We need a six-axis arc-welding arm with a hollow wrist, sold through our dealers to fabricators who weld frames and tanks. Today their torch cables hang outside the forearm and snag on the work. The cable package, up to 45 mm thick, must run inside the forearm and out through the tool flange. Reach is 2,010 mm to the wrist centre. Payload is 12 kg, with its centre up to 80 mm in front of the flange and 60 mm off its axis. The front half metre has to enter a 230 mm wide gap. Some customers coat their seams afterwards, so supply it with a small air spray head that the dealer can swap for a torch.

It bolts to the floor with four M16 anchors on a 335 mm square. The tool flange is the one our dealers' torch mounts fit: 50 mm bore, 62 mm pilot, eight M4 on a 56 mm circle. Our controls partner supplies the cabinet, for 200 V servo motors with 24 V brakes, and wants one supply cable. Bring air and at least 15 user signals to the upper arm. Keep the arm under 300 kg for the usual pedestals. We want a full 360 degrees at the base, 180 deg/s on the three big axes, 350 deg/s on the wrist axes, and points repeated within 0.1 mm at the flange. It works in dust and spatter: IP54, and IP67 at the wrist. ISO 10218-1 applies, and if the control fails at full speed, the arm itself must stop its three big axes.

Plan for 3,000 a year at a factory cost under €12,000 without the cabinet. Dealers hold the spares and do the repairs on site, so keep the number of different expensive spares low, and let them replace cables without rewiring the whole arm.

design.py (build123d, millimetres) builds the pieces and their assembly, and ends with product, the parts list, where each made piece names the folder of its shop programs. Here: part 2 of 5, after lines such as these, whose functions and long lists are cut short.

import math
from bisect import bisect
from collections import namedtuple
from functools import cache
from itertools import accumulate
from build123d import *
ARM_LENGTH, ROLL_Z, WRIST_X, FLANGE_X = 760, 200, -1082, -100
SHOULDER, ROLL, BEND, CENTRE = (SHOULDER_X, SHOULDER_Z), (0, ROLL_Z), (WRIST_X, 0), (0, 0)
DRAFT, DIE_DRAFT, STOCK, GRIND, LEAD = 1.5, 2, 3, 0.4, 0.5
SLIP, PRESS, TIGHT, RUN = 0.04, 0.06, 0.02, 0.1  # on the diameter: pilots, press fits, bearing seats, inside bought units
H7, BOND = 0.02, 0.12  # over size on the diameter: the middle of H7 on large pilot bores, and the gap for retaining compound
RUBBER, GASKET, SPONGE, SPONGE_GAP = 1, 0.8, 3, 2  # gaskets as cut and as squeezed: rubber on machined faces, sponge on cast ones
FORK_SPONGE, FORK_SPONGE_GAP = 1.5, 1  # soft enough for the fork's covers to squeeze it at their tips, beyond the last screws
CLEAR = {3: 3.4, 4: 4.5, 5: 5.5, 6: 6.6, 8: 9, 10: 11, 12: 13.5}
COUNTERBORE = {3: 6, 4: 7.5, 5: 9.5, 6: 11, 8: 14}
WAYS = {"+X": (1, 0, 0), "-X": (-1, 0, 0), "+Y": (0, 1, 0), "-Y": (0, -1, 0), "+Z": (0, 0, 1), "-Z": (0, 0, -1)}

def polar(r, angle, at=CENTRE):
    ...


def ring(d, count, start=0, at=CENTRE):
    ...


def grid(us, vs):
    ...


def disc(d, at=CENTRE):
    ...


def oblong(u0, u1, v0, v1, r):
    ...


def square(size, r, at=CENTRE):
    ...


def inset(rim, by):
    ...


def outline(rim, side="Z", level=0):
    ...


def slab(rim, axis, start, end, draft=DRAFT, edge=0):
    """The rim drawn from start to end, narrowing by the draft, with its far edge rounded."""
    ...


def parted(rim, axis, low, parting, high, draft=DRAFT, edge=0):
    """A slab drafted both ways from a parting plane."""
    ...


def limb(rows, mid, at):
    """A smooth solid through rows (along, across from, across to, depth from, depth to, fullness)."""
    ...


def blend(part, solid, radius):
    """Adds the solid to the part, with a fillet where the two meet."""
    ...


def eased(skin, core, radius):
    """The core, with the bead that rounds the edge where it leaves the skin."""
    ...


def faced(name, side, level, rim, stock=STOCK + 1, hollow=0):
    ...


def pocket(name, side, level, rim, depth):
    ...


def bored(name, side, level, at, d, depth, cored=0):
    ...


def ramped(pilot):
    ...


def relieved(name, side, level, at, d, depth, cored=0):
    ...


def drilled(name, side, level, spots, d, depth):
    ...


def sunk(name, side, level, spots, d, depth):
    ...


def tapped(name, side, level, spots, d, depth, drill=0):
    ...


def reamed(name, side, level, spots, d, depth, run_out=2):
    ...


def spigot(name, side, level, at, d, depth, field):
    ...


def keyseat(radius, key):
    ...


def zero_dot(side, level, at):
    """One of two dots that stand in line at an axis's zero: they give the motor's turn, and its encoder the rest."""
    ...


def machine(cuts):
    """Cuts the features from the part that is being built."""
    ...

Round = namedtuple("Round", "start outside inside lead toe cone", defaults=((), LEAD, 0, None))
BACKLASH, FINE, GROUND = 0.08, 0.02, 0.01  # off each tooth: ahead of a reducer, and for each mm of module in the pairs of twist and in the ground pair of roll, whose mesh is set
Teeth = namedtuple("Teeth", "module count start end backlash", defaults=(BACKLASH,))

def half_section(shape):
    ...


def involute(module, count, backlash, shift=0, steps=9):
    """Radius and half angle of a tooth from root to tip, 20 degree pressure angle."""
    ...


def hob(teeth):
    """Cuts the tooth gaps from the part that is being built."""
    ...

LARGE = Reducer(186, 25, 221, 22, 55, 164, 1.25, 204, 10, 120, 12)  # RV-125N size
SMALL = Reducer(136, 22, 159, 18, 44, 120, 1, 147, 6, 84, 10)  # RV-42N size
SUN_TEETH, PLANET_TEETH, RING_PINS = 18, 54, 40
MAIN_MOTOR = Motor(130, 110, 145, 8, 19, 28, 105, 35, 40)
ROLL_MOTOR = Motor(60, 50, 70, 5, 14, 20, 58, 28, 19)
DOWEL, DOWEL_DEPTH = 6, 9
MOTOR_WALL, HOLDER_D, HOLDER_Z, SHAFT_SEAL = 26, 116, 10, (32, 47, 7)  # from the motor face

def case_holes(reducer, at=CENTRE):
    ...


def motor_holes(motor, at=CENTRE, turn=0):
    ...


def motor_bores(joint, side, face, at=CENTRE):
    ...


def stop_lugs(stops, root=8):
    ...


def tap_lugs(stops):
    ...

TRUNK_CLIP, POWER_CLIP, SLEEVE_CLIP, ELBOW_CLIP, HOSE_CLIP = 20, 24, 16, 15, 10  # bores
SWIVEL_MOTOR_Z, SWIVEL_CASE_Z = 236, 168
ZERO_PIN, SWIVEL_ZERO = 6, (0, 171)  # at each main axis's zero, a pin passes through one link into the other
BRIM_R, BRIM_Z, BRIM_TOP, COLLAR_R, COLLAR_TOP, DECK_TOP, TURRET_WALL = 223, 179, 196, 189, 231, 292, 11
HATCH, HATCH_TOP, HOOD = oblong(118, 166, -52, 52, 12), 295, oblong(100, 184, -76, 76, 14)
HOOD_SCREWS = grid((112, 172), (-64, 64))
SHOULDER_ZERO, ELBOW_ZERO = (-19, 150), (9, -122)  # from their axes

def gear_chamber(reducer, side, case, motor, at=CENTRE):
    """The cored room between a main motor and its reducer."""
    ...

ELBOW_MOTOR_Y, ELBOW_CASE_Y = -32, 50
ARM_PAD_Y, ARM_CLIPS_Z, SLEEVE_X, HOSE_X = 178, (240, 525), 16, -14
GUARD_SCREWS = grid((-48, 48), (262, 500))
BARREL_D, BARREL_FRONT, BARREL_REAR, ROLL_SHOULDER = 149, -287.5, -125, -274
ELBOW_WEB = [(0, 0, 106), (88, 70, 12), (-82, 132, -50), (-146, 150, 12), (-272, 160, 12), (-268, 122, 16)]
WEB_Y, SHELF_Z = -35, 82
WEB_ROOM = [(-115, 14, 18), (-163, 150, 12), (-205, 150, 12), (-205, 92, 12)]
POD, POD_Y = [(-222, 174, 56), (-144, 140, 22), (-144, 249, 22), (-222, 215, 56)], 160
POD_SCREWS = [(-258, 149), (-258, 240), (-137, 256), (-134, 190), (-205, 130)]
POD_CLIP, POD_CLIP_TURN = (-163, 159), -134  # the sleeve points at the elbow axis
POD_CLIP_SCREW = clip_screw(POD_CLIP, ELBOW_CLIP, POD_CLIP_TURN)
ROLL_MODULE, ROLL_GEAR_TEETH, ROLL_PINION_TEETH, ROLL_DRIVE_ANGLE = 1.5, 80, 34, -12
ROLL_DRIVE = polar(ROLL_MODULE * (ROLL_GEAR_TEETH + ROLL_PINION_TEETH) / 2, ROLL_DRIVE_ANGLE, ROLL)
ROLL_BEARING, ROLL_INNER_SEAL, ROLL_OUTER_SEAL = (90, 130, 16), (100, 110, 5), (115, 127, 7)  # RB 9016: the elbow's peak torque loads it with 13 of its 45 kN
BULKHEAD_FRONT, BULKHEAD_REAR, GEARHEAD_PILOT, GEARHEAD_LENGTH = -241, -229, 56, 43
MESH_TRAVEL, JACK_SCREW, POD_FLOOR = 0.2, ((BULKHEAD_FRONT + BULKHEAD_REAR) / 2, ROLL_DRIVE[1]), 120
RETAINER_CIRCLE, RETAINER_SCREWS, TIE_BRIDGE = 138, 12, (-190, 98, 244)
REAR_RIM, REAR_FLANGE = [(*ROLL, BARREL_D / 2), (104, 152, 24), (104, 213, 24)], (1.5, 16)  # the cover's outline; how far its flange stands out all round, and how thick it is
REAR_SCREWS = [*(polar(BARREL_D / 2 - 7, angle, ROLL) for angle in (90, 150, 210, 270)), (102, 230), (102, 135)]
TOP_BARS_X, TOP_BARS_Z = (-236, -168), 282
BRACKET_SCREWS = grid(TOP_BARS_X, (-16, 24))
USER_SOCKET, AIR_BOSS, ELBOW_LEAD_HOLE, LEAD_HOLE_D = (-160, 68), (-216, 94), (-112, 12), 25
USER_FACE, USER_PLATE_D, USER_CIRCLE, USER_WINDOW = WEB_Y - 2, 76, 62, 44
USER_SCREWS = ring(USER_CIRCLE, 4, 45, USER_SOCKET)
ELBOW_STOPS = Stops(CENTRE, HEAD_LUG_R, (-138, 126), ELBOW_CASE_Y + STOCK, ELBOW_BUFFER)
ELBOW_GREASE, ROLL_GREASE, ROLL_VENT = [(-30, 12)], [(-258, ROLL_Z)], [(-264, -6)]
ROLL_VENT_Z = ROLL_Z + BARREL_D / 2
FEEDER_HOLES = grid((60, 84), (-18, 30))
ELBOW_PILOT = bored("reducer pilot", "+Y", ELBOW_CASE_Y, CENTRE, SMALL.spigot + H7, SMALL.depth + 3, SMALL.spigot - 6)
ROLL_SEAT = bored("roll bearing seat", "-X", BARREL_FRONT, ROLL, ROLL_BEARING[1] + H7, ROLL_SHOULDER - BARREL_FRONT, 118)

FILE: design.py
ELBOW_CUTS = [
    faced("reducer flange", "+Y", ELBOW_CASE_Y, disc(SMALL.flange + 3), hollow=22),
    ELBOW_PILOT, ramped(ELBOW_PILOT),
    *motor_bores("elbow", "+Y", ELBOW_MOTOR_Y),
    tapped("case screws", "+Y", ELBOW_CASE_Y, case_holes(SMALL), 6, 15),
    reamed("zero pin", "+Y", 30, [ELBOW_ZERO], ZERO_PIN, 45),
    faced("pod face", "+Y", POD_Y, inset(POD, -2)),
    tapped("pod screws", "+Y", POD_Y, [*POD_SCREWS, POD_CLIP_SCREW], 5, 14),
    faced("motor face", "-Y", ELBOW_MOTOR_Y, disc(170), hollow=35),
    tapped("motor screws", "-Y", ELBOW_MOTOR_Y, motor_holes(MAIN_MOTOR), 8, 20),
    faced("socket face", "-Y", USER_FACE, disc(84, USER_SOCKET)),
    tapped("socket plate screws", "-Y", USER_FACE, USER_SCREWS, 4, 16),
    relieved("blank air port", "-Y", WEB_Y - 4, AIR_BOSS, 20, 3),
    relieved("motor lead hole", "-Y", WEB_Y, ELBOW_LEAD_HOLE, LEAD_HOLE_D, 13),
    tapped("roll grease port", "-Y", -BARREL_D / 2, ROLL_GREASE, 8, 18),
    faced("front face", "-X", BARREL_FRONT, disc(160, ROLL), hollow=22),
    ROLL_SEAT,
    relieved("gear room", "-X", ROLL_SHOULDER, ROLL, 125, BULKHEAD_FRONT - ROLL_SHOULDER, 98),
    bored("inner seal seat", "-X", BULKHEAD_FRONT, ROLL, ROLL_INNER_SEAL[1], ROLL_INNER_SEAL[2], 98),
    relieved("shaft hole", "-X", BULKHEAD_FRONT + ROLL_INNER_SEAL[2], ROLL, 103, 10, 98),
    tapped("retainer screws", "-X", BARREL_FRONT, ring(RETAINER_CIRCLE, RETAINER_SCREWS, 15, ROLL), 4, 11),
    faced("rear face", "+X", BARREL_REAR, oblong(-82, 168, 112, 282, 12), 5),
    faced("gearhead face", "+X", BULKHEAD_REAR, square(68, 11, ROLL_DRIVE)),
    bored("gearhead pilot", "+X", BULKHEAD_REAR, polar(MESH_TRAVEL, 0, ROLL_DRIVE), GEARHEAD_PILOT, 13, 48),
    bored("gearhead pilot, inner end", "+X", BULKHEAD_REAR, polar(MESH_TRAVEL, 180, ROLL_DRIVE), GEARHEAD_PILOT, 13, 54),
    tapped("rear cover screws", "+X", BARREL_REAR, REAR_SCREWS, 5, 13),
    faced("top bars", "+Z", TOP_BARS_Z, oblong(-255, -150, -45, 45, 10)),
    tapped("bracket screws", "+Z", TOP_BARS_Z, BRACKET_SCREWS, 6, 11),
]
ELBOW_JIG = [
    tapped("roll drive screws", "+X", BULKHEAD_REAR, motor_holes(ROLL_MOTOR, ROLL_DRIVE), 5, 14),
    tapped("jack screw", "+Y", POD_FLOOR, [JACK_SCREW], 5, 11),
    tapped("grease inlet", "+Z", SHELF_Z, ELBOW_GREASE, 8, 12, 28),
    tapped("roll grease vent", "+Z", ROLL_VENT_Z, ROLL_VENT, 8, 18),
    tapped("feeder holes", "+Z", SHELF_Z, FEEDER_HOLES, 6, 12),
]


@cache
def elbow_skin():
    with BuildPart() as skin:
        add(parted(ELBOW_WEB, "Y", WEB_Y, 0, ELBOW_CASE_Y + STOCK, DIE_DRAFT, 7))
        blend(skin, slab(disc(BARREL_D, ROLL), "X", BARREL_FRONT - STOCK, BARREL_REAR + STOCK + 1, 0), 10)
        add(slab(POD, "Y", 0, POD_Y + STOCK, 1.2))
        add(slab(inset(REAR_RIM, -REAR_FLANGE[0]), "X", BARREL_REAR + STOCK + 1, BARREL_REAR - REAR_FLANGE[1], 0, 1))
        add(stop_lugs(ELBOW_STOPS))
        add(slab(disc(80, USER_SOCKET), "Y", -10, WEB_Y - 4, 3))
        add(slab(disc(36, AIR_BOSS), "Y", -10, WEB_Y - 4, 3, 2))
        for x in TOP_BARS_X:
            add(parted(oblong(x - 11, x + 11, 250, TOP_BARS_Z + STOCK, 4), "Y", -34, 0, 38, DIE_DRAFT))
        blend(skin, parted(oblong(-8, 26, -134, -90, 5), "Y", -14, 0, 30, DIE_DRAFT, 2), 6)  # zero pin lug
    return skin.part


@cache
def elbow_room():
    """The gear room ahead of the bulkhead, the cable room behind it, the pod and the web's duct."""
    behind = BULKHEAD_REAR + 2
    with BuildPart() as room:
        add(slab(disc(122, ROLL), "X", behind, BARREL_REAR + 10, 0))
        add(slab(disc(134, ROLL), "X", behind + 4, BARREL_REAR - 20, 0))
        add(slab(square(70, 11, ROLL_DRIVE), "X", behind, BARREL_REAR + 10, 0))
        add(slab(oblong(behind + 1, -144, 134, 258, 12), "Y", 20, 135, 0))
        add(slab(inset(POD, 11), "Y", POD_FLOOR, POD_Y - 20, 0))
        add(slab(oblong(-160, -133.5, 146, 219, 4), "Y", 100, 130, 0))
        add(slab(inset(POD, 20), "Y", 125, POD_Y + 10, 0))
        add(slab(WEB_ROOM, "Y", WEB_Y + TURRET_WALL, ELBOW_CASE_Y - 6, 0))
        add(slab(disc(USER_WINDOW, USER_SOCKET), "Y", 0, WEB_Y - 10, 0))
        add(slab(disc(98, ROLL), "X", BARREL_FRONT, behind + 5, 0))
        add(slab(disc(118, ROLL), "X", BARREL_FRONT - 10, BULKHEAD_FRONT - 2, 0))
        add(slab(disc(60, ROLL_DRIVE), "X", -266, BULKHEAD_FRONT - 0.5, 0))
        add(slab(disc(48, ROLL_DRIVE), "X", -250, behind + 5, 0))
        x, y, z = TIE_BRIDGE
        bridge = Face(outline(oblong(y - 16, y + 16, z, z + 30, 4), "X", x), [outline(oblong(y - 9, y + 9, z + 6, z + 20, 3), "X", x)])
        extrude(bridge, 4, both=True, mode=Mode.SUBTRACT)
        add(slab([(*POD_CLIP_SCREW, 9), (POD_CLIP_SCREW[0], 125, 10)], "Y", POD_Y - 22, POD_Y + STOCK + 1, 0), mode=Mode.SUBTRACT)
    return room.part


def make_elbow_housing():
    with BuildPart() as elbow:
        add(elbow_skin())
        add([elbow_room(), gear_chamber(SMALL, "+Y", ELBOW_CASE_Y, ELBOW_MOTOR_Y)], mode=Mode.SUBTRACT)
        machine(ELBOW_CUTS + ELBOW_JIG)
        tap_lugs(ELBOW_STOPS)
    return elbow.part


# ================================================================ forearm neck
NECK_REAR, NECK_FRONT, NECK_WALL, NECK_COLLAR_D, NECK_FLAT_Y = -304, -705, 6, 150, 50
NECK_PLANE = Plane((0, 0, 0), (1, 0, 0), (0, -1, 0))
NECK_ROWS = [(-700, -76, 66, -54, 54, 2.8), (-680, -64, 66, -50, 50, 2.5), (-650, -53, 65, -47, 47, 2.3), (-600, -50, 65, -46, 46, 2.2),
             (-480, -51, 65, -46, 46, 2.2), (-420, -61, 65, -46, 46, 2.2), (-365, -73, 66, -47, 47, 2.3), (-320, -73, 68, -58, 58, 2.3)]
NECK_FLAT = [(-628, 0, 41), (-378, 0, 41)]
JOINT_FLANGE = [(0, -30, 48), (38, -48, 16), (42, 52, 16), (-42, 52, 16), (-38, -48, 16)]
FORK_SCREWS, FORK_DOWEL, PASSAGE = [(45, 55), (-45, 55), (-44, -48), (44, -48)], [(0, -62), (0, 58)], (0, 8)
NECK_SCREW_X = NECK_FRONT + 14
TUBE_D, TUBE_BORE = 54, 50  # the clear passage for torch cable or hoses
WIRE_R, HUB_CIRCLE, NECK_PILOT = 35, 76, 100
WIRE_SLOT = (12, 41)  # width, and radius of its floor: the plugs pass the empty bore, and the guide tube then shuts the harness into the slot
HUB_ANGLES = (45, 90, 135, 225, 270, 315)  # from the wire slot; the dowel is opposite to it
NECK_CUTS = [
    faced("rear face", "+X", NECK_REAR, disc(180), hollow=64),
    bored("rear pilot", "+X", NECK_REAR, CENTRE, NECK_PILOT, 3, 58),
    tapped("hub screws", "+X", NECK_REAR - 3, [polar(HUB_CIRCLE / 2, 90 + a) for a in HUB_ANGLES], 6, 15),
    reamed("hub dowel", "+X", NECK_REAR - 3, [(0, -HUB_CIRCLE / 2)], DOWEL, DOWEL_DEPTH),
    pocket("wire slot", "+X", NECK_REAR - 3, oblong(-WIRE_SLOT[0] / 2, WIRE_SLOT[0] / 2, 18, WIRE_SLOT[1] + 1, 5.5), 26),
    faced("front face", "-X", NECK_FRONT, inset(JOINT_FLANGE, -4)),
    drilled("fork screws", "-X", NECK_FRONT, FORK_SCREWS, CLEAR[8], 16),
    reamed("fork dowel", "-X", NECK_FRONT, FORK_DOWEL, DOWEL, DOWEL_DEPTH),
    *(pocket("screw head seat", "+Y" if y > 0 else "-Y", math.copysign(60, y), oblong(NECK_SCREW_X, NECK_SCREW_X + 52, z - 10 - 12 * (z < 0), z + 10 + 12 * (z > 0), 5.5), 68 - abs(y))
      for y, z in FORK_SCREWS),
    zero_dot("-Y", -NECK_COLLAR_D / 2, (NECK_REAR - 4, 0)),
]


@cache
def neck_skin():
    with BuildPart() as skin:
        add(limb(NECK_ROWS, 0, NECK_PLANE))
        blend(skin, parted(NECK_FLAT, "Y", -NECK_FLAT_Y, 0, NECK_FLAT_Y, DIE_DRAFT, 3), 10)
        blend(skin, slab(disc(NECK_COLLAR_D), "X", NECK_REAR + STOCK, NECK_REAR - 28, 0, 8), 10)
        add(slab(JOINT_FLANGE, "X", NECK_FRONT - STOCK, NECK_SCREW_X + 3, 0, 2))
        add(parted(oblong(NECK_REAR - 13, NECK_REAR - 2, 60, 88, 4), "Y", -14, 0, 14, 3, 1.5))  # lug on top of the collar
        add(slab(oblong(NECK_REAR - 19, NECK_REAR - 1.5, -40, -12, 4), "Y", -58, 0.2 - NECK_COLLAR_D / 2, 3, 0.5))  # pad on the collar's side
    return skin.part


@cache
def neck_room():
    rows = [(-720, -30, 46, -35, 35, 2), (-690, -32, 47, -36, 36, 2), (-640, -40, 54, -37, 37, 2),
            *((x, z0 + NECK_WALL, z1 - NECK_WALL, y0 + NECK_WALL, y1 - NECK_WALL, n) for x, z0, z1, y0, y1, n in NECK_ROWS[3:-1]),
            (NECK_REAR - 24, -64, 60, -44, 44, 2.3)]
    with BuildPart() as room:
        add(limb(rows, 0, NECK_PLANE))
        add(slab(disc(TUBE_D + 4), "X", NECK_REAR - 30, NECK_REAR + 10, 0))
    return room.part


def make_neck():
    with BuildPart() as neck:
        add(neck_skin())
        add(neck_room(), mode=Mode.SUBTRACT)
        machine(NECK_CUTS)
    return neck.part


# ================================================================ fork
BELT_PITCH, BELT_LINE, BELT_THICK = 3, 0.38, 1.3  # HTD 3M
BEND_PULLEY_TEETH, TWIST_MOTOR_TEETH, TWIST_PULLEY_TEETH = 30, 18, 60
BEND_SPAN, TWIST_SPAN, WRIST_MOTOR_Z = 256.5, 317.4, 48  # belts of 603 and 753 mm
BEND_MOTOR, TWIST_MOTOR = ((WRIST_X + math.sqrt(span ** 2 - WRIST_MOTOR_Z ** 2), WRIST_MOTOR_Z) for span in (BEND_SPAN, TWIST_SPAN))
FORK_SIDE = [(*BEND, 50), (-880, -836, -800), (-738, -18, 18), (-734, 65, 14), (-860, -521, 600)]
FORK_GAP = oblong(-1250, -866, -55, 79, 56)
BEND_FLOOR, TWIST_FLOOR, PRONG_DEPTH = -62, 85, 10
BEND_FACE, TWIST_FACE = BEND_FLOOR - PRONG_DEPTH, TWIST_FLOOR + PRONG_DEPTH
PRONG_POCKET, FORK_COVER = inset(FORK_SIDE, 7), inset(FORK_SIDE, 2.5)
COVER_SCREWS = [(-1045, 47), (-965, 60), (-872, 71), (-729, 64), (-731, -22), (-810, -27), (-900, -28), (-975, -32), (-1045, -38)]
TIP_FLANGE, TIP_CIRCLE, BEND_PILOT = 79, 71, 63
MOTOR_PLATE, PLATE_SLOTS = oblong(-27, 27, -42, 21, 4), [(-13, -32), (13, -32)]  # about the motor's axis
BELT_TRAVEL = 7  # the motors slide so far toward the wrist, to let the belts over the pulleys' rims


def plate_screws(motor):
    return [(motor[0] + u, motor[1] + v) for u, v in PLATE_SLOTS]


def prong_cuts(side, face, floor, motor, screws):
    x, z = motor
    return [
        faced("cover face", side, face, inset(FORK_SIDE, -2)),
        tapped("cover screws", side, face, COVER_SCREWS, 4, 9),
        faced("tip seat", side, floor, disc(TIP_FLANGE + 2, BEND), 3),
        bored("tip bore", side, floor, BEND, BEND_PILOT, 9, BEND_PILOT - 6),
        tapped("tip screws", side, floor, ring(TIP_CIRCLE, screws, 180 / screws, BEND), 3, 9),
        faced("motor plate seat", side, floor, oblong(x - 28 - BELT_TRAVEL, x + 30, z - 44, z + 21.8, 4.5), 3),
        tapped("motor plate screws", side, floor, plate_screws(motor), 4, 11),
    ]


FORK_CUTS = [
    *prong_cuts("-Y", BEND_FACE, BEND_FLOOR, BEND_MOTOR, 8),
    *prong_cuts("+Y", TWIST_FACE, TWIST_FLOOR, TWIST_MOTOR, 4),
    faced("flange", "+X", NECK_FRONT, inset(JOINT_FLANGE, -4)),
    tapped("neck screws", "+X", NECK_FRONT, FORK_SCREWS, 8, 18),
    reamed("dowel", "+X", NECK_FRONT, FORK_DOWEL, DOWEL, DOWEL_DEPTH),
]
FORK_JIG = [zero_dot("-Z", -48.5, (WRIST_X, -59))]


@cache
def fork_skin():
    chin = [(0, 14, 48), (38, -14, 16), (42, 52, 16), (-42, 52, 16), (-38, -14, 16)]
    with BuildPart() as skin:
        add(parted(FORK_SIDE, "Y", BEND_FACE - 2, 0, TWIST_FACE + 2))
        add(slab(JOINT_FLANGE, "X", NECK_FRONT + STOCK, NECK_FRONT - 10, 0))
        loft([Face(outline(JOINT_FLANGE, "X", NECK_FRONT - 10)), Face(outline(chin, "X", NECK_FRONT - 72))], ruled=True)
        for out, face, floor in ((-1, BEND_FACE, BEND_FLOOR), (1, TWIST_FACE, TWIST_FLOOR)):
            bosses = [slab(disc(12, at), "Y", floor, face + 4 * out, DIE_DRAFT) for at in COVER_SCREWS]
            add(slab(PRONG_POCKET, "Y", face + 3 * out, floor + 1.5 * out, DIE_DRAFT).cut(*bosses), mode=Mode.SUBTRACT)
    return skin.part


@cache
def fork_room():
    """The gap between the prongs, the motor room with its windows, and the passage through both."""
    with BuildPart() as room:
        add(slab(oblong(-885, -730, -29, 72, 8), "Y", BEND_FLOOR + 8, TWIST_FLOOR - 8, 0))
        add(slab(inset(FORK_GAP, -7), "Z", -70, 100, 0), mode=Mode.SUBTRACT)
        add(eased(fork_skin(), slab(FORK_GAP, "Z", -70, 100, 0), 3))
        add(slab(disc(TUBE_D + 6), "X", -900, -840, 0))
        add(slab(disc(74, PASSAGE), "X", -745, NECK_FRONT + 10, 0))
        for at in (BEND_MOTOR, TWIST_MOTOR):
            add(slab(oblong(at[0] - 21 - BELT_TRAVEL, at[0] + 24, at[1] - 22, at[1] + 21.5, 4), "Y", BEND_FLOOR - 4, TWIST_FLOOR + 4, 0))
        add(slab(disc(BEND_PILOT - 6, BEND), "Y", BEND_FLOOR - 4, TWIST_FLOOR + 4, 0))
    return room.part


def make_fork():
    with BuildPart() as fork:
        add(fork_skin())
        add(fork_room(), mode=Mode.SUBTRACT)
        machine(FORK_CUTS + FORK_JIG)
    return fork.part


# ================================================================ wrist body and nose
WRIST_HEAD, WRIST_JOINT, WRIST_BACK, NOSE_FRONT, EAR_GAP = oblong(-53, 77, -60, 60, 34), -66, -32, -89, 27
WRIST_EAR = [(0, 0, 44), (-50, 44, 6), (-50, -44, 6)]
NOSE_SCREWS, NOSE_DOWEL, NOSE_PILOT = grid((-36, 58), (-43, 43)), [(66, 30)], 92
TWIST_GEAR_TEETH, TWIST_PINION_TEETH = 85, 15  # module 1
TRANSFER = ((TWIST_GEAR_TEETH + TWIST_PINION_TEETH) / 2, 0)
# The transfer shaft runs in an eccentric sleeve: turned 6 degrees either way, it moves the pinion 0.06 into or out of mesh. With the nose fitted and the gears in mesh,
# two opposed setting screws turn it from outside (0.02 of play a turn), and its two lock screws are tightened through plugged holes in the nose
ECCENTRIC, SLEEVE_SEAT, SLEEVE_NOSE, SLEEVE_FLOOR, GEAR_FLOOR = 0.6, 35, 18.5, -39, -49
SLEEVE_AT, SLEEVE_HOLES = (TRANSFER[0], ECCENTRIC), [polar(14.2, angle) for angle in (-60, 60)]
SLEEVE_SCREWS = [(SLEEVE_AT[0] + u, SLEEVE_AT[1] + v) for u, v in SLEEVE_HOLES]
SETTING_X, SETTING_ARM, SETTING_FLAT, SETTING_SCREW, SETTING_THREAD = -27.5, 15, 4, 20, 27
SETTING_AT = [(SETTING_X, SLEEVE_AT[0] + SETTING_ARM)]
FLANGE_BEARING, EAR_BEARING, SMALL_BEARING, NEEDLE_BEARING = (65, 85, 10), (35, 47, 7), (8, 22, 7), (10, 14, 10)  # 7813, 6807, 608, HK1010
FRONT_SEAL, BACK_SEAL = (70, 85, 5), (70, 78, 4)
BEND_OUTPUT_Y, BEND_OUTPUT_D, BEND_OUTPUT_HOLES, BEND_HEAD_Y = -39, 55, ring(27, 6), -32.5
BEVEL_FLOOR, ACCESS_CAP, SLEEVE_CAP, SLEEVE_CAP_X = 32, (40, 4), (SLEEVE_SEAT, 7), 39  # sealing caps: diameter and width
EAR_FACE, CARTRIDGE_Y, CARTRIDGE_PILOT, CARTRIDGE_FLANGE, CARTRIDGE_HOLES = 75, 68, 44, 62, ring(54, 4, 45)
WRIST_GREASE, BEVEL_GREASE, EAR_R = [(-55, 12)], [(4, 45)], WRIST_EAR[0][2]
WRIST_CUTS = [
    faced("joint face", "-X", WRIST_JOINT, inset(WRIST_HEAD, -3)),
    pocket("gate", "-X", WRIST_JOINT, oblong(76.6, 100, -35, 35, 11), 12),
    bored("gear room", "-X", WRIST_JOINT, CENTRE, NOSE_PILOT, GEAR_FLOOR - WRIST_JOINT, 48),
    bored("seal seat", "-X", GEAR_FLOOR, CENTRE, BACK_SEAL[1], BACK_SEAL[2], 48),
    relieved("hub room", "-X", GEAR_FLOOR + BACK_SEAL[2], CENTRE, 73, 3, 48),
    relieved("passage", "-X", GEAR_FLOOR + 7, CENTRE, 52, 11, 44),
    pocket("pinion room", "-X", WRIST_JOINT, oblong(31.5, 66.5, -20.5, 21.5, 10.5), GEAR_FLOOR - WRIST_JOINT),
    drilled("sleeve nose", "-X", GEAR_FLOOR, [SLEEVE_AT], SLEEVE_NOSE + 1, 11),
    drilled("sleeve screws", "-X", GEAR_FLOOR, SLEEVE_SCREWS, 6, 11),
    tapped("nose screws", "-X", WRIST_JOINT, NOSE_SCREWS, 5, 15),
    reamed("nose dowel", "-X", WRIST_JOINT, NOSE_DOWEL, DOWEL, DOWEL_DEPTH),
    faced("ear face", "+Y", EAR_FACE, disc(CARTRIDGE_FLANGE + 3), 2),
    bored("cartridge seat", "+Y", EAR_FACE, CENTRE, CARTRIDGE_PILOT, EAR_FACE - CARTRIDGE_Y + 1),
    relieved("bevel room", "+Y", CARTRIDGE_Y - 1, CENTRE, 43.5, CARTRIDGE_Y - 1 - BEVEL_FLOOR),
    tapped("cartridge screws", "+Y", EAR_FACE, CARTRIDGE_HOLES, 3, 9),
    bored("way to the reducer screws", "+Y", BEVEL_FLOOR, CENTRE, ACCESS_CAP[0], 6.5),
    sunk("reducer screw heads", "+Y", -EAR_GAP, BEND_OUTPUT_HOLES, COUNTERBORE[5], -EAR_GAP - BEND_HEAD_Y),
    relieved("reducer room", "-Y", -53, CENTRE, BEND_PILOT + 3, 11),
    bored("reducer pilot", "-Y", -42, CENTRE, BEND_OUTPUT_D, 3),
    drilled("reducer screws", "-Y", BEND_OUTPUT_Y, BEND_OUTPUT_HOLES, CLEAR[5], 8),
    relieved("cap recess", "+X", EAR_R, SLEEVE_AT, SLEEVE_SEAT + 3, EAR_R - SLEEVE_CAP_X),
    bored("sleeve seat", "+X", SLEEVE_CAP_X, SLEEVE_AT, SLEEVE_SEAT, SLEEVE_CAP_X - SLEEVE_FLOOR),
]
WRIST_JIG = [
    tapped("grease port", "+Z", 60, WRIST_GREASE, 6, 9, 19), tapped("grease vent", "-Z", -60, WRIST_GREASE, 6, 9, 19),
    tapped("bevel grease port", "+Z", EAR_R, BEVEL_GREASE, 6, 9, 25), tapped("bevel grease vent", "-Z", -EAR_R, BEVEL_GREASE, 6, 9, 25),
    *(cut for side, way in (("+Z", 1), ("-Z", -1)) for cut in (drilled("way to the setting screw", side, way * (SETTING_THREAD + 22), SETTING_AT, CLEAR[4], 22),
                                                               tapped("setting screw", side, way * SETTING_THREAD, SETTING_AT, 4, 24, 26))),
    zero_dot("-Z", -EAR_R, (0, -39)),
]
NOSE_RIB, TOOL_DOWEL_ANGLE = (-73, -71), 67.5
NOSE_CUTS = [
    bored("front bearing seat", "-X", NOSE_FRONT, CENTRE, FLANGE_BEARING[1] - TIGHT, NOSE_RIB[0] - NOSE_FRONT, 74),
    sunk("screw heads", "-X", NOSE_FRONT, NOSE_SCREWS, COUNTERBORE[5], 5.5),
    drilled("screws", "-X", NOSE_FRONT + 5.5, NOSE_SCREWS, CLEAR[5], 19),
    tapped("ways to the sleeve screws", "-X", NOSE_FRONT, SLEEVE_SCREWS, 6, 9, 25),
    zero_dot("-X", NOSE_FRONT, polar(46, TOOL_DOWEL_ANGLE)),  # its mate is the tool flange's dowel hole
    faced("pilot end", "+X", WRIST_JOINT + 5, inset(WRIST_HEAD, -3), 2),
    spigot("pilot and joint face", "+X", WRIST_JOINT + 5, CENTRE, NOSE_PILOT - SLIP, 5, 180),
    bored("rear bearing seat", "+X", WRIST_JOINT + 5, CENTRE, FLANGE_BEARING[1] - TIGHT, FLANGE_BEARING[2], 74),
    relieved("rib", "+X", NOSE_RIB[1], CENTRE, 80, 3, 74),
    reamed("dowel", "+X", WRIST_JOINT, NOSE_DOWEL, DOWEL, DOWEL_DEPTH),
]


@cache
def wrist_skin():
    with BuildPart() as skin:
        add(slab(WRIST_EAR, "Y", -60, 85, 0))
        add(slab(oblong(-52, 76.6, -56, 56, 34), "X", WRIST_JOINT, 50, 1), mode=Mode.INTERSECT)
        add(slab(oblong(-EAR_GAP - 1, EAR_GAP + 1, -80, 80, 6), "X", 50, WRIST_JOINT, 1.2), mode=Mode.SUBTRACT)
        add(slab(WRIST_HEAD, "X", WRIST_JOINT - 2, WRIST_BACK, 1, 8))
    return skin.part


@cache
def wrist_room():
    return slab(disc(86), "X", WRIST_JOINT - 3, GEAR_FLOOR - 2, 3).fuse(slab(disc(48), "X", WRIST_JOINT, WRIST_BACK, 3))


def make_wrist_body():
    with BuildPart() as wrist:
        add(wrist_skin())
        add(wrist_room(), mode=Mode.SUBTRACT)
        machine(WRIST_CUTS + WRIST_JIG)
    return wrist.part


def nose_skin():
    with BuildPart() as skin:
        add(slab(WRIST_HEAD, "X", WRIST_JOINT + 1.5, NOSE_FRONT, DIE_DRAFT, 5))
        add(slab(disc(NOSE_PILOT + 4), "X", WRIST_JOINT, WRIST_JOINT + 6.5, 3))
    return skin.part


def nose_room():
    return slab(disc(77), "X", WRIST_JOINT + 6.5, NOSE_FRONT, DIE_DRAFT)


def make_wrist_nose():
    with BuildPart() as nose:
        add(nose_skin())
        add(nose_room(), mode=Mode.SUBTRACT)
        machine(NOSE_CUTS)
    return nose.part


# ================================================================ die-cast covers
# Each stands on the face at level and rises to that side; its screw heads sit at head above that face.
Cover = namedtuple("Cover", "rim side level depth edge screws screw head ways way_high", defaults=((), 0))
COVER_WALL, COVER_DRAFT, COVER_STOCK = 3.5, 3, 0.8
LEAD_BLOCK, LEAD_Y, LEAD_BORES = (32, 16), 18, {-7: 10.5, 7.5: 7.5}  # the split grommet of the motor leads: width and height, place, bores
DECK_HOOD = Cover(HOOD, "+Z", HATCH_TOP + SPONGE_GAP, 22, 5, HOOD_SCREWS, 5, 14,
                  [oblong(90, 112, LEAD_Y - LEAD_BLOCK[0] / 2 + 0.1, LEAD_Y + LEAD_BLOCK[0] / 2 - 0.1, 4)], LEAD_BLOCK[1] - 0.7)
ARM_GUARD = Cover(oblong(-57, 57, 215, 552, 20), "+Y", ARM_PAD_Y, 38, 10, GUARD_SCREWS, 5, 20,
                  [oblong(-28, 32, z - 20, z + 20, 9) for z in (215, 552)], SLEEVE_CLIP + 15)
BLOCK_GROMMET, POD_EXIT = 21, POD_CLIP_TURN + 90  # squeezed in the cap's notch
POD_CAP = Cover(inset(POD, 3.5), "+Y", POD_Y + GASKET, 38, 10, POD_SCREWS, 5, 20,
                [[(*polar(r, POD_EXIT, POD_CLIP), BLOCK_GROMMET / 2 - 0.1) for r in (15, 60)]], BLOCK_GROMMET - 0.7)
REAR_COVER = Cover(REAR_RIM, "+X", BARREL_REAR + GASKET, 21, 8, REAR_SCREWS, 5, 9)
BEND_COVER = Cover(FORK_COVER, "-Y", BEND_FACE - FORK_SPONGE_GAP, 16.5, 5, COVER_SCREWS, 4, 8.5)
TWIST_COVER = BEND_COVER._replace(side="+Y", level=TWIST_FACE + FORK_SPONGE_GAP)
MOTOR_DOME, MOTOR_DOME_END, TUBE_SEAL = 84, -60, (TUBE_D, 66, 6)
TUBE_BOSS_END = BARREL_REAR + 30


def rise(cover, height):
    return cover.level + sum(WAYS[cover.side]) * height


def cover_skin(cover):
    return slab(cover.rim, cover.side, rise(cover, -COVER_STOCK), rise(cover, cover.depth), COVER_DRAFT, cover.edge)


def cover_boss(cover, at):
    """A screw boss that widens into the nearest wall."""
    _, wall, screw = outline(cover.rim).distance_to_with_closest_points(at)
    way, r = math.degrees(math.atan2(wall.Y - screw.Y, wall.X - screw.X)), cover.screw + 2 + cover.depth / 24
    return slab([(*at, r), (*polar(20, way, at), r + 10)], cover.side, rise(cover, cover.depth), rise(cover, -4), 2.5)


def cover_room(cover):
    with BuildPart() as room:
        add(slab(inset(cover.rim, COVER_WALL), cover.side, rise(cover, -COVER_STOCK - 1), rise(cover, cover.depth - COVER_WALL), COVER_DRAFT, cover.edge - 3))
        add([cover_boss(cover, at) for at in cover.screws], mode=Mode.SUBTRACT)
    return room.part


def head_pins(cover):
    d = COUNTERBORE[cover.screw] + (cover.depth + 1 - cover.head) * 2 * math.tan(math.radians(DIE_DRAFT))
    return [slab(disc(d, at), cover.side, rise(cover, cover.depth + 1), rise(cover, cover.head), DIE_DRAFT) for at in cover.screws]


def shank_pins(cover):
    d = CLEAR[cover.screw] + (cover.head + 2) * 2 * math.tan(math.radians(DRAFT))
    return [slab(disc(d, at), cover.side, rise(cover, -2), rise(cover, cover.head)) for at in cover.screws]


def harness_ways(cover):
    return [slab(rim, cover.side, rise(cover, -2), rise(cover, cover.way_high), DRAFT, 2) for rim in cover.ways]


def back(cover):
    return {"+": "-", "-": "+"}[cover.side[0]] + cover.side[1]


def joint_face(cover):
    return faced("joint face", back(cover), cover.level, inset(cover.rim, -2), COVER_STOCK + 0.5)


def die_cast(cover, skin, room, cuts=()):
    with BuildPart() as part:
        add(skin)
        add([room, *head_pins(cover), *shank_pins(cover), *harness_ways(cover)], mode=Mode.SUBTRACT)
        machine([joint_face(cover), *cuts])
    return part.part


REAR_COVER_CUTS = [
    bored("tube seal seat", "+X", TUBE_BOSS_END, ROLL, TUBE_SEAL[1], TUBE_SEAL[2], 54),
    relieved("tube hole", "+X", TUBE_BOSS_END - TUBE_SEAL[2], ROLL, TUBE_D + 3, 7, 54),
]


def rear_cover_skin():
    with BuildPart() as skin:
        add(cover_skin(REAR_COVER))
        add(slab(disc(MOTOR_DOME, ROLL_DRIVE), "X", rise(REAR_COVER, 2), MOTOR_DOME_END, COVER_DRAFT, 12))
        add(slab(disc(74, ROLL), "X", BARREL_REAR + 10, TUBE_BOSS_END, COVER_DRAFT, 1))
    return skin.part


def rear_cover_room():
    with BuildPart() as room:
        add(cover_room(REAR_COVER))
        add(slab(disc(MOTOR_DOME - 2 * COVER_WALL, ROLL_DRIVE), "X", rise(REAR_COVER, -2.5), MOTOR_DOME_END - COVER_WALL, COVER_DRAFT, 9))
        add(slab(disc(TUBE_D + 2.5, ROLL), "X", BARREL_REAR + 10, TUBE_BOSS_END, COVER_DRAFT))
    return room.part


def make_rear_cover():
    return die_cast(REAR_COVER, rear_cover_skin(), rear_cover_room(), REAR_COVER_CUTS)


def make_deck_hood():
    return die_cast(DECK_HOOD, cover_skin(DECK_HOOD), cover_room(DECK_HOOD))


def make_arm_guard():
    return die_cast(ARM_GUARD, cover_skin(ARM_GUARD), cover_room(ARM_GUARD))


def make_pod_cap():
    return die_cast(POD_CAP, cover_skin(POD_CAP), cover_room(POD_CAP))


def make_bend_cover():
    return die_cast(BEND_COVER, cover_skin(BEND_COVER), cover_room(BEND_COVER))

def make_twist_cover():
    return die_cast(TWIST_COVER, cover_skin(TWIST_COVER), cover_room(TWIST_COVER))


# ================================================================ input gears of the main axes
KEY = (6, 8, 26)  # DIN 6885: width, from, to


def sun(reducer, span):
    """Blank and teeth of an input gear; span lies between the motor's face and the reducer's."""
    start, tip = span - reducer.depth + 1, reducer.module * (SUN_TEETH + 2)
    outside = [(SHAFT_SEAL[0], start - 12), (int(tip - 4.5 * reducer.module), start), (tip, start + 11)]
    inside = [(MAIN_MOTOR.shaft, MAIN_MOTOR.reach - 4), (25, MAIN_MOTOR.reach), (CLEAR[6], start + 11)]
    return Round(6, outside, inside, cone=(0, 3, 3)), Teeth(reducer.module, SUN_TEETH, start, start + 11)


MAIN_SUN, ELBOW_SUN = sun(LARGE, SWIVEL_MOTOR_Z - SWIVEL_CASE_Z), sun(SMALL, ELBOW_CASE_Y - ELBOW_MOTOR_Y)
SUN_KEYWAY = (KEY[0], 12.3, 6, 25)  # width, radius, from, to


def turned(shape, teeth=None, cuts=(), keyway=None):
    with BuildPart() as part:
        revolve(half_section(shape), Axis.Z)
        if teeth:
            hob(teeth)
        if keyway:
            width, radius, start, end = keyway
            with Locations((0, 0, start)):
                Box(radius, width, end - start, align=(Align.MIN, Align.CENTER, Align.MIN), mode=Mode.SUBTRACT)
        machine(cuts)
    return part.part


def make_main_input_gear():
    return turned(*MAIN_SUN, keyway=SUN_KEYWAY)


def make_elbow_input_gear():
    return turned(*ELBOW_SUN, keyway=SUN_KEYWAY)


SEAL_HOLDER = Round(HOLDER_Z, [(HOLDER_D - BOND, HOLDER_Z + 12)], [(38, HOLDER_Z + 4), (SHAFT_SEAL[1], HOLDER_Z + 12)])


def make_seal_holder():
    return turned(SEAL_HOLDER)


# ================================================================ roll axis
ROLL_BEARING_X, ROLL_GEAR_X, HUB_END = ROLL_SHOULDER - ROLL_BEARING[2], (-256, -244), -230
NIP = 0.15  # left beside a clamped face, so that the screws press on that face alone
# Roll shaft, roll pinion and twist gear are hobbed in steel that comes tempered to 30 HRC, and see no heat after it: at rated torque their flanks bear 520 (roll)
# and 660 MPa (twist) of 760. The bevels and the small pinion are case hardened, then polished. The roll pair's teeth are ground, and have 0.02 modules of play; the other pairs have 0.04
ROLL_GEAR = Teeth(ROLL_MODULE, ROLL_GEAR_TEETH, *ROLL_GEAR_X, GROUND * ROLL_MODULE)
INNER_SHOULDER, OUTER_SHOULDER = 100, 119  # each meets one ring of the bearing
ROLL_SHAFT = Round(ROLL_BEARING_X - 3, [(ROLL_BEARING[0] + TIGHT, ROLL_SHOULDER), (INNER_SHOULDER, ROLL_GEAR.start), (ROLL_MODULE * (ROLL_GEAR_TEETH + 2), ROLL_GEAR.end),
                                        (ROLL_INNER_SEAL[0], HUB_END)], [(TUBE_D + 0.2, HUB_END)], cone=(3, 6, 5.5))
HUB_HOLES = [polar(HUB_CIRCLE / 2, angle) for angle in HUB_ANGLES]


def hub_cuts(start, length, dowel):
    return [drilled("hub screws", "-Z", start, HUB_HOLES, CLEAR[6], length + 1), reamed("dowel", "-Z", start, [(-HUB_CIRCLE / 2, 0)], DOWEL, dowel)]


def wire_slot(blank):
    return *WIRE_SLOT, blank.start, blank.outside[-1][1]


ROLL_SHAFT_CUTS = hub_cuts(ROLL_SHAFT.start, HUB_END - ROLL_SHAFT.start, DOWEL_DEPTH)
CLAMP_RING = Round(NECK_REAR - 3, [(NECK_PILOT - SLIP, NECK_REAR + NIP), (ROLL_OUTER_SEAL[0], ROLL_BEARING_X - 0.5), (INNER_SHOULDER, ROLL_BEARING_X)],
                   [(TUBE_D + 2, ROLL_SHAFT.start - 0.5), (ROLL_BEARING[0] + RUN, ROLL_BEARING_X)], 0.3, cone=(1, 2.8, 3.2))
CLAMP_RING_CUTS = hub_cuts(CLAMP_RING.start, 14, 15)
RETAINER_GAP = 0.5  # to the housing: the retainer clamps the bearing's split outer ring alone, however narrow that comes
RETAINER = Round(NECK_REAR + 1.5, [(NECK_COLLAR_D, BARREL_FRONT - RETAINER_GAP)],
                 [(ROLL_OUTER_SEAL[1], ROLL_BEARING_X - 3), (OUTER_SHOULDER, ROLL_BEARING_X), (ROLL_BEARING[1] + SLIP, BARREL_FRONT - RETAINER_GAP)])
RETAINER_HOLES, RETAINER_HEAD = ring(RETAINER_CIRCLE, RETAINER_SCREWS, 15), RETAINER.start + 4.5
RETAINER_CUTS = [sunk("screw heads", "-Z", RETAINER.start, RETAINER_HOLES, COUNTERBORE[4], 4.5), drilled("screws", "-Z", RETAINER_HEAD, RETAINER_HOLES, CLEAR[4], 11)]
RETAINER_JIG = [zero_dot("+Y", NECK_COLLAR_D / 2, (0, RETAINER.start + 4))]
# The pinion is centred in the gearhead's output flange, and its six M4 screws hold 80 N m by friction.
GEARHEAD_RATIO, GEARHEAD_FACE, GEARHEAD_FLANGE, GEARHEAD_RECESS, PINION_HOLES = 33, 14, 40, 14, ring(30, 6)
ROLL_PINION_CUT = Teeth(ROLL_MODULE, ROLL_PINION_TEETH, GEARHEAD_FACE, 28, GROUND * ROLL_MODULE)
ROLL_PINION = Round(GEARHEAD_FACE - 4, [(GEARHEAD_RECESS - 0.02, GEARHEAD_FACE), (ROLL_MODULE * (ROLL_PINION_TEETH + 2), ROLL_PINION_CUT.end)])
PINION_HEAD = ROLL_PINION_CUT.end - 4.5
ROLL_PINION_CUTS = [sunk("screw heads", "+Z", ROLL_PINION_CUT.end, PINION_HOLES, COUNTERBORE[4], 4.5), drilled("screws", "+Z", PINION_HEAD, PINION_HOLES, CLEAR[4], 10.5)]
TUBE_ENDS, TUBE_BUSH_X = (-880, TUBE_BOSS_END + 8), -872


def make_roll_shaft():
    return turned(ROLL_SHAFT, ROLL_GEAR, ROLL_SHAFT_CUTS, wire_slot(ROLL_SHAFT))


def make_clamp_ring():
    return turned(CLAMP_RING, cuts=CLAMP_RING_CUTS, keyway=wire_slot(CLAMP_RING))


def make_roll_retainer():
    return turned(RETAINER, cuts=RETAINER_CUTS + RETAINER_JIG)


def make_roll_pinion():
    return turned(ROLL_PINION, ROLL_PINION_CUT, ROLL_PINION_CUTS)


def make_guide_tube():
    return turned(Round(TUBE_ENDS[0], [(TUBE_D, TUBE_ENDS[1])], [(TUBE_BORE, TUBE_ENDS[1])], 0.2))


# ================================================================ wrist gearing
TOOL_PILOT, TOOL_CIRCLE, FLANGE_END, GEAR_CIRCLE = 62, 56, -64, 58
TOOL_FLANGE = Round(FLANGE_X, [(TOOL_PILOT, FLANGE_X + 5), (FRONT_SEAL[0], NOSE_RIB[0] - FLANGE_BEARING[2]), (FLANGE_BEARING[0] + TIGHT, FLANGE_END)], [(TUBE_BORE, FLANGE_END)], 0.3,
                    cone=(1, 1.4, 1.6))
GEAR_HOLES = ring(GEAR_CIRCLE, 6, 30)
TOOL_DOWEL, TOOL_DOWEL_D = [polar(TOOL_CIRCLE / 2, TOOL_DOWEL_ANGLE)], 4
TOOL_FLANGE_CUTS = [tapped("tool screws", "-Z", FLANGE_X, ring(TOOL_CIRCLE, 8), 4, 9), reamed("tool dowel", "-Z", FLANGE_X, TOOL_DOWEL, TOOL_DOWEL_D, 6),
                    tapped("gear screws", "+Z", FLANGE_END, GEAR_HOLES, 3, 9)]
TWIST_GEAR_CUT = Teeth(1, TWIST_GEAR_TEETH, -60, -50, FINE)
SHIM_X, SHIM = NOSE_RIB[1] + FLANGE_BEARING[2], 0.3  # chosen in steps of 0.01 to preload the flange bearings
TWIST_GEAR = Round(FLANGE_END, [(FLANGE_BEARING[0] - 0.02, SHIM_X + SHIM), (70, TWIST_GEAR_CUT.start), (TWIST_GEAR_TEETH + 2, TWIST_GEAR_CUT.end), (BACK_SEAL[0], -43)],
                   [(TUBE_BORE, -43)], 0.3, cone=(3, 3.6, 4))
GEAR_HEAD_X = -46.5
TWIST_GEAR_CUTS = [sunk("screw heads", "+Z", -43, GEAR_HOLES, COUNTERBORE[3], 3.5), drilled("screws", "+Z", GEAR_HEAD_X, GEAR_HOLES, CLEAR[3], 18.5)]
SHAFT, SMALL_WIDE, WHEEL_HUB = SMALL_BEARING[0], SMALL_BEARING[2], 16
SHAFT_SEAT, WHEEL_SEAT, SMALL_SEAT = SHAFT + 0.006, SHAFT - 0.01, SMALL_BEARING[1] + 0.02  # k5, g6, G7: only the inner rings are pressed
MESH_SHIM, FLOAT = 0.5, 0.5  # a shim behind each bevel, chosen in steps of 0.02, sets their mesh; the gap beside a ring that floats
END_WASHER, SLEEVE_WASHER = (3.2, 15, 1), (3.2, 9, 0.8)


def small_key(start):
    return 3, start, start + 10


def small_keyway(blank):
    return 3, SHAFT / 2 + 1.4, blank.start, blank.outside[-1][1]


def end_thread(blank):
    return [tapped("end screw", "+Z", blank.outside[-1][1], [CENTRE], 3, 8)]


TRANSFER_CUT, TRANSFER_BEARING_X, TRANSFER_KEY = Teeth(1, TWIST_PINION_TEETH, -60.5, -49.7, FINE), -31, small_key(-21)
SLEEVE_END = TRANSFER_BEARING_X + SMALL_WIDE
TRANSFER_SHAFT = Round(TRANSFER_CUT.start, [(TWIST_PINION_TEETH + 2, TRANSFER_CUT.end), (NEEDLE_BEARING[0], TRANSFER_BEARING_X), (SHAFT_SEAT, SLEEVE_END), (WHEEL_SEAT, -8.5)], (), 0.3)
TRANSFER_CUTS = [keyseat(SHAFT / 2, TRANSFER_KEY)]
TRANSFER_SLEEVE, OFF_CENTRE = Round(GEAR_FLOOR, [(SLEEVE_NOSE, SLEEVE_FLOOR), (SLEEVE_SEAT - 0.02, SLEEVE_END)]), (0, -ECCENTRIC)
SLEEVE_CUTS = [
    drilled("shaft hole", "+Z", SLEEVE_END, [OFF_CENTRE], NEEDLE_BEARING[0] + 2, SLEEVE_END - GEAR_FLOOR),
    bored("ball bearing seat", "+Z", SLEEVE_END, OFF_CENTRE, SMALL_SEAT, SMALL_WIDE),
    relieved("inner ring room", "+Z", TRANSFER_BEARING_X, OFF_CENTRE, 18, 1),
    bored("needle bearing seat", "-Z", GEAR_FLOOR, OFF_CENTRE, NEEDLE_BEARING[1] - TIGHT, NEEDLE_BEARING[2]),
    tapped("screws", "-Z", SLEEVE_FLOOR, SLEEVE_HOLES, 3, 6.5),
    *(pocket("setting flat", "+Z", SLEEVE_END, oblong(SETTING_ARM - 3.5, 24, *y, 2.1), SMALL_WIDE) for y in ((-18, -SETTING_FLAT), (SETTING_FLAT, 18))),
]

# The cartridge is screwed to the wrist body, which so holds both bevels, and is the trunnion of that side. The ear bearing is held both ways on it and in the ear ring,
# and ties the prongs together. All are measured outward from the floor of their prong. The inner bearing locates the pinion, the outer one floats.
PINION_BEARINGS_Z, CARTRIDGE_SHIM_Z, CARTRIDGE_HEAD, CARTRIDGE_FACE = (-16, 1), EAR_FACE - TWIST_FLOOR, -7.5, -4.5
EAR_BEARING_Z, EAR_CLIP, EAR_RING_FACE = -2.5, (33.8, 0.8), 4.5  # the circlip: diameter of its groove, and thickness
EAR_CLIP_Z = EAR_BEARING_Z + EAR_BEARING[2]
SPACER = Round(PINION_BEARINGS_Z[0] + SMALL_WIDE, [(12, PINION_BEARINGS_Z[1])], [(SHAFT + RUN, PINION_BEARINGS_Z[1])], 0.2)
CARTRIDGE_END = PINION_BEARINGS_Z[1] + SMALL_WIDE
CARTRIDGE = Round(CARTRIDGE_Y - TWIST_FLOOR,
                  [(CARTRIDGE_PILOT - 0.02, CARTRIDGE_SHIM_Z + MESH_SHIM), (CARTRIDGE_FLANGE, CARTRIDGE_FACE), (38, EAR_BEARING_Z),
                   (EAR_BEARING[0] - 0.01, EAR_CLIP_Z - 0.2), (EAR_CLIP[0], EAR_CLIP_Z + EAR_CLIP[1]), (EAR_BEARING[0] - 0.01, CARTRIDGE_END)],
                  [(SMALL_SEAT, SPACER.start), (18.5, PINION_BEARINGS_Z[1] - FLOAT), (SMALL_SEAT, CARTRIDGE_END)], 0.3)
CARTRIDGE_CUTS = [sunk("screw heads", "+Z", CARTRIDGE_FACE, CARTRIDGE_HOLES, COUNTERBORE[3], CARTRIDGE_FACE - CARTRIDGE_HEAD), drilled("screws", "+Z", CARTRIDGE_HEAD, CARTRIDGE_HOLES, CLEAR[3], 3)]
EAR_RING = Round(EAR_BEARING_Z - 1.3, [(BEND_PILOT - SLIP, 0), (TIP_FLANGE, EAR_RING_FACE)], [(44.5, EAR_BEARING_Z), (EAR_BEARING[1] + H7, EAR_RING_FACE)], 0.3)
EAR_RING_HOLES = ring(TIP_CIRCLE, 4, 45)
EAR_RING_CUTS = [drilled("screws", "+Z", EAR_RING_FACE, EAR_RING_HOLES, CLEAR[3], 5.5)]
APEX = TRANSFER[0] - TWIST_FLOOR
BELT_TRACK, PULLEY_END, GROOVE, GROOVE_DEPTH, MOTOR_KEY = (10.6, 19), 20.2, 2, 1.2, small_key(6)


def pulley_d(teeth):
    return round(teeth * BELT_PITCH / math.pi - 2 * BELT_LINE, 2)


def rim_seat(teeth):
    return round(pulley_d(teeth) - 2 * GROOVE_DEPTH - 0.5, 1)


def pulley_blank(teeth, start=4):
    d = pulley_d(teeth)
    return Round(start, [(WHEEL_HUB, BELT_TRACK[0] - 1), (round(d) + 5, BELT_TRACK[0]), (d, BELT_TRACK[1]), (rim_seat(teeth), PULLEY_END)], [(SHAFT, PULLEY_END)], 0.2)


def rim_blank(teeth):
    return Round(BELT_TRACK[1], [(round(pulley_d(teeth)) + 5, PULLEY_END)], [(rim_seat(teeth) - PRESS, PULLEY_END)], 0.1)


def pulley(teeth, start=4):
    blank = pulley_blank(teeth, start)
    with BuildPart() as wheel:
        add(turned(blank, keyway=small_keyway(blank)))
        with BuildSketch(Plane.XY.offset(BELT_TRACK[0])):
            with PolarLocations(pulley_d(teeth) / 2 - GROOVE_DEPTH + 2, teeth):
                SlotOverall(4, GROOVE)
        extrude(amount=PULLEY_END, mode=Mode.SUBTRACT)
    return wheel.part


# Straight bevels, each with its apex at the origin and its hub toward +z. They are milled, for want of a bevel generator
Bevel = namedtuple("Bevel", "teeth mate shift")
BEVEL_MODULE, BEVEL_GEAR_TEETH, BEVEL_PINION_TEETH, BEVEL_SHIFT = 1.5, 22, 11, 0.3
BEVEL_GEAR_CUT, BEVEL_PINION_CUT = Bevel(BEVEL_GEAR_TEETH, BEVEL_PINION_TEETH, -BEVEL_SHIFT), Bevel(BEVEL_PINION_TEETH, BEVEL_GEAR_TEETH, BEVEL_SHIFT)


def bevel_flank(bevel, z, steps=9):
    """Radius and angle along one side of the gap that lies on +x, from root to tip, at the height z."""
    cone, r, heel = math.atan2(bevel.teeth, bevel.mate), BEVEL_MODULE * bevel.teeth / 2, BEVEL_MODULE * bevel.mate / 2
    sin, cos = math.sin(cone), math.cos(cone)
    tooth = [(back - r / cos, half / cos) for back, half in involute(BEVEL_MODULE, bevel.teeth / cos, FINE * BEVEL_MODULE, bevel.shift, steps)]
    return [(z * (r + high * cos) / (heel - high * sin), 180 / bevel.teeth - half) for high, half in tooth]


def bevel_gap(bevel, z):
    low, high = ([Vector(*polar(r, way * angle), z) for r, angle in bevel_flank(bevel, z)] for way in (-1, 1))
    mouth = [high[-1], high[-1] + Vector(3, 0.5), low[-1] + Vector(3, -0.5), low[-1]]
    return Wire([Edge.make_spline(low[::-1]), Edge.make_line(low[0], high[0]), Edge.make_spline(high), *(Edge.make_line(a, b) for a, b in zip(mouth, mouth[1:]))])


def bevel_blank(bevel, toe, d, heel, hub, inside=()):
    slope = 0.995 * bevel_flank(bevel, 1)[-1][0]  # the tips are turned a little under full height
    return Round(toe, [(d, round(d / 2 / slope, 2)), (d, heel), *hub], inside, 0.3, round(2 * slope * toe, 2))


BEVEL_GEAR_FACE, PINION_KEY_Z = 8, CARTRIDGE_END + 0.5
BEVEL_GEAR = bevel_blank(BEVEL_GEAR_CUT, 5.5, 33.4, 13.5, [(WHEEL_HUB, -SLEEVE_END - MESH_SHIM)], [(23, BEVEL_GEAR_FACE), (SHAFT, -SLEEVE_END - MESH_SHIM)])
BEVEL_PINION = bevel_blank(BEVEL_PINION_CUT, 12.4, 19.8, 17, [(12, PINION_BEARINGS_Z[0] - APEX), (SHAFT_SEAT, CARTRIDGE_END - APEX), (WHEEL_SEAT, PULLEY_END - 0.4 - APEX)])
BEVEL_PINION_CUTS = [keyseat(SHAFT / 2, small_key(PINION_KEY_Z - APEX))]


def bevel_wheel(blank, bevel):
    gap = Solid.make_loft([bevel_gap(bevel, z) for z in (4, 18)], ruled=True)
    with BuildPart() as wheel:
        add(blank)
        with PolarLocations(0, bevel.teeth):
            add(gap, mode=Mode.SUBTRACT)
    return wheel.part


def machined(blank, cuts):
    with BuildPart() as part:
        add(blank)
        machine(cuts)
    return part.part


def make_bevel_gear():
    return bevel_wheel(turned(BEVEL_GEAR, keyway=small_keyway(BEVEL_GEAR)), BEVEL_GEAR_CUT)


def make_bevel_pinion():
    return bevel_wheel(turned(BEVEL_PINION, cuts=BEVEL_PINION_CUTS + end_thread(BEVEL_PINION)), BEVEL_PINION_CUT)


def make_tool_flange():
    return turned(TOOL_FLANGE, cuts=TOOL_FLANGE_CUTS)


def make_twist_gear():
    return turned(TWIST_GEAR, TWIST_GEAR_CUT, TWIST_GEAR_CUTS)


def make_transfer_shaft():
    return turned(TRANSFER_SHAFT, TRANSFER_CUT, TRANSFER_CUTS + end_thread(TRANSFER_SHAFT))


def make_transfer_sleeve():
    return turned(TRANSFER_SLEEVE, cuts=SLEEVE_CUTS)


def make_bearing_spacer():
    return turned(SPACER)


def make_cartridge():
    return turned(CARTRIDGE, cuts=CARTRIDGE_CUTS)


def make_ear_ring():
    return turned(EAR_RING, cuts=EAR_RING_CUTS)


def make_cartridge_shim():
    return plate(disc(CARTRIDGE_FLANGE), MESH_SHIM, [(CARTRIDGE_PILOT + 0.4, [CENTRE]), (CLEAR[3], CARTRIDGE_HOLES)])


def make_bend_pulley():
    return pulley(BEND_PULLEY_TEETH)


def make_twist_motor_pulley():
    return pulley(TWIST_MOTOR_TEETH)


def make_twist_pulley():
    return pulley(TWIST_PULLEY_TEETH, CARTRIDGE_END)


def make_bend_pulley_rim():
    return turned(rim_blank(BEND_PULLEY_TEETH))


def make_twist_pulley_rim():
    return turned(rim_blank(TWIST_MOTOR_TEETH))


# ================================================================ tool
TOOL_PLATE_X, STEM_D, STEM_END, GUN_PIN = FLANGE_X - 6, 24, -228, 12
TOOL_HOLES = ring(TOOL_CIRCLE, 4, 45)
TOOL_PLATE = Round(TOOL_PLATE_X, [(66, FLANGE_X), (TUBE_BORE - SLIP, FLANGE_X + 3)], [(STEM_D + SLIP, TOOL_PLATE_X + 2), (CLEAR[8], FLANGE_X + 3)])
STEM_DOWEL, STEM_DOWEL_D, GUN_FLAT = [(8.5, 0)], 3, GUN_PIN / 2 - 1  # they clock the stem and the head
TOOL_PLATE_CUTS = [drilled("screws", "-Z", TOOL_PLATE_X, TOOL_HOLES, CLEAR[4], 7), reamed("flange dowel", "-Z", TOOL_PLATE_X, TOOL_DOWEL, TOOL_DOWEL_D, 7),
                   reamed("stem dowel", "-Z", TOOL_PLATE_X + 2, STEM_DOWEL, STEM_DOWEL_D, 8)]
GUN_Z, GUN_X, GUN_TIP, GUN_PORT = 30, STEM_END - 14, -285, (-20, 0)
TOOL_STEM = Round(STEM_END - 24, [(GUN_PIN - SLIP, STEM_END), (STEM_D, TOOL_PLATE_X + 2)])
TOOL_STEM_CUTS = [tapped("stem screw", "+Z", TOOL_PLATE_X + 2, [CENTRE], 8, 21), reamed("dowel", "+Z", TOOL_PLATE_X + 2, STEM_DOWEL, STEM_DOWEL_D, 6, 0.2)]
STEM_FLAT = pocket("set screw flat", "-Y", -GUN_PIN / 2, oblong(-10, 10, GUN_X - 4.5, GUN_X + 4.5, 3.5), GUN_PIN / 2 - GUN_FLAT)


def make_tool_plate():
    return turned(TOOL_PLATE, cuts=TOOL_PLATE_CUTS)
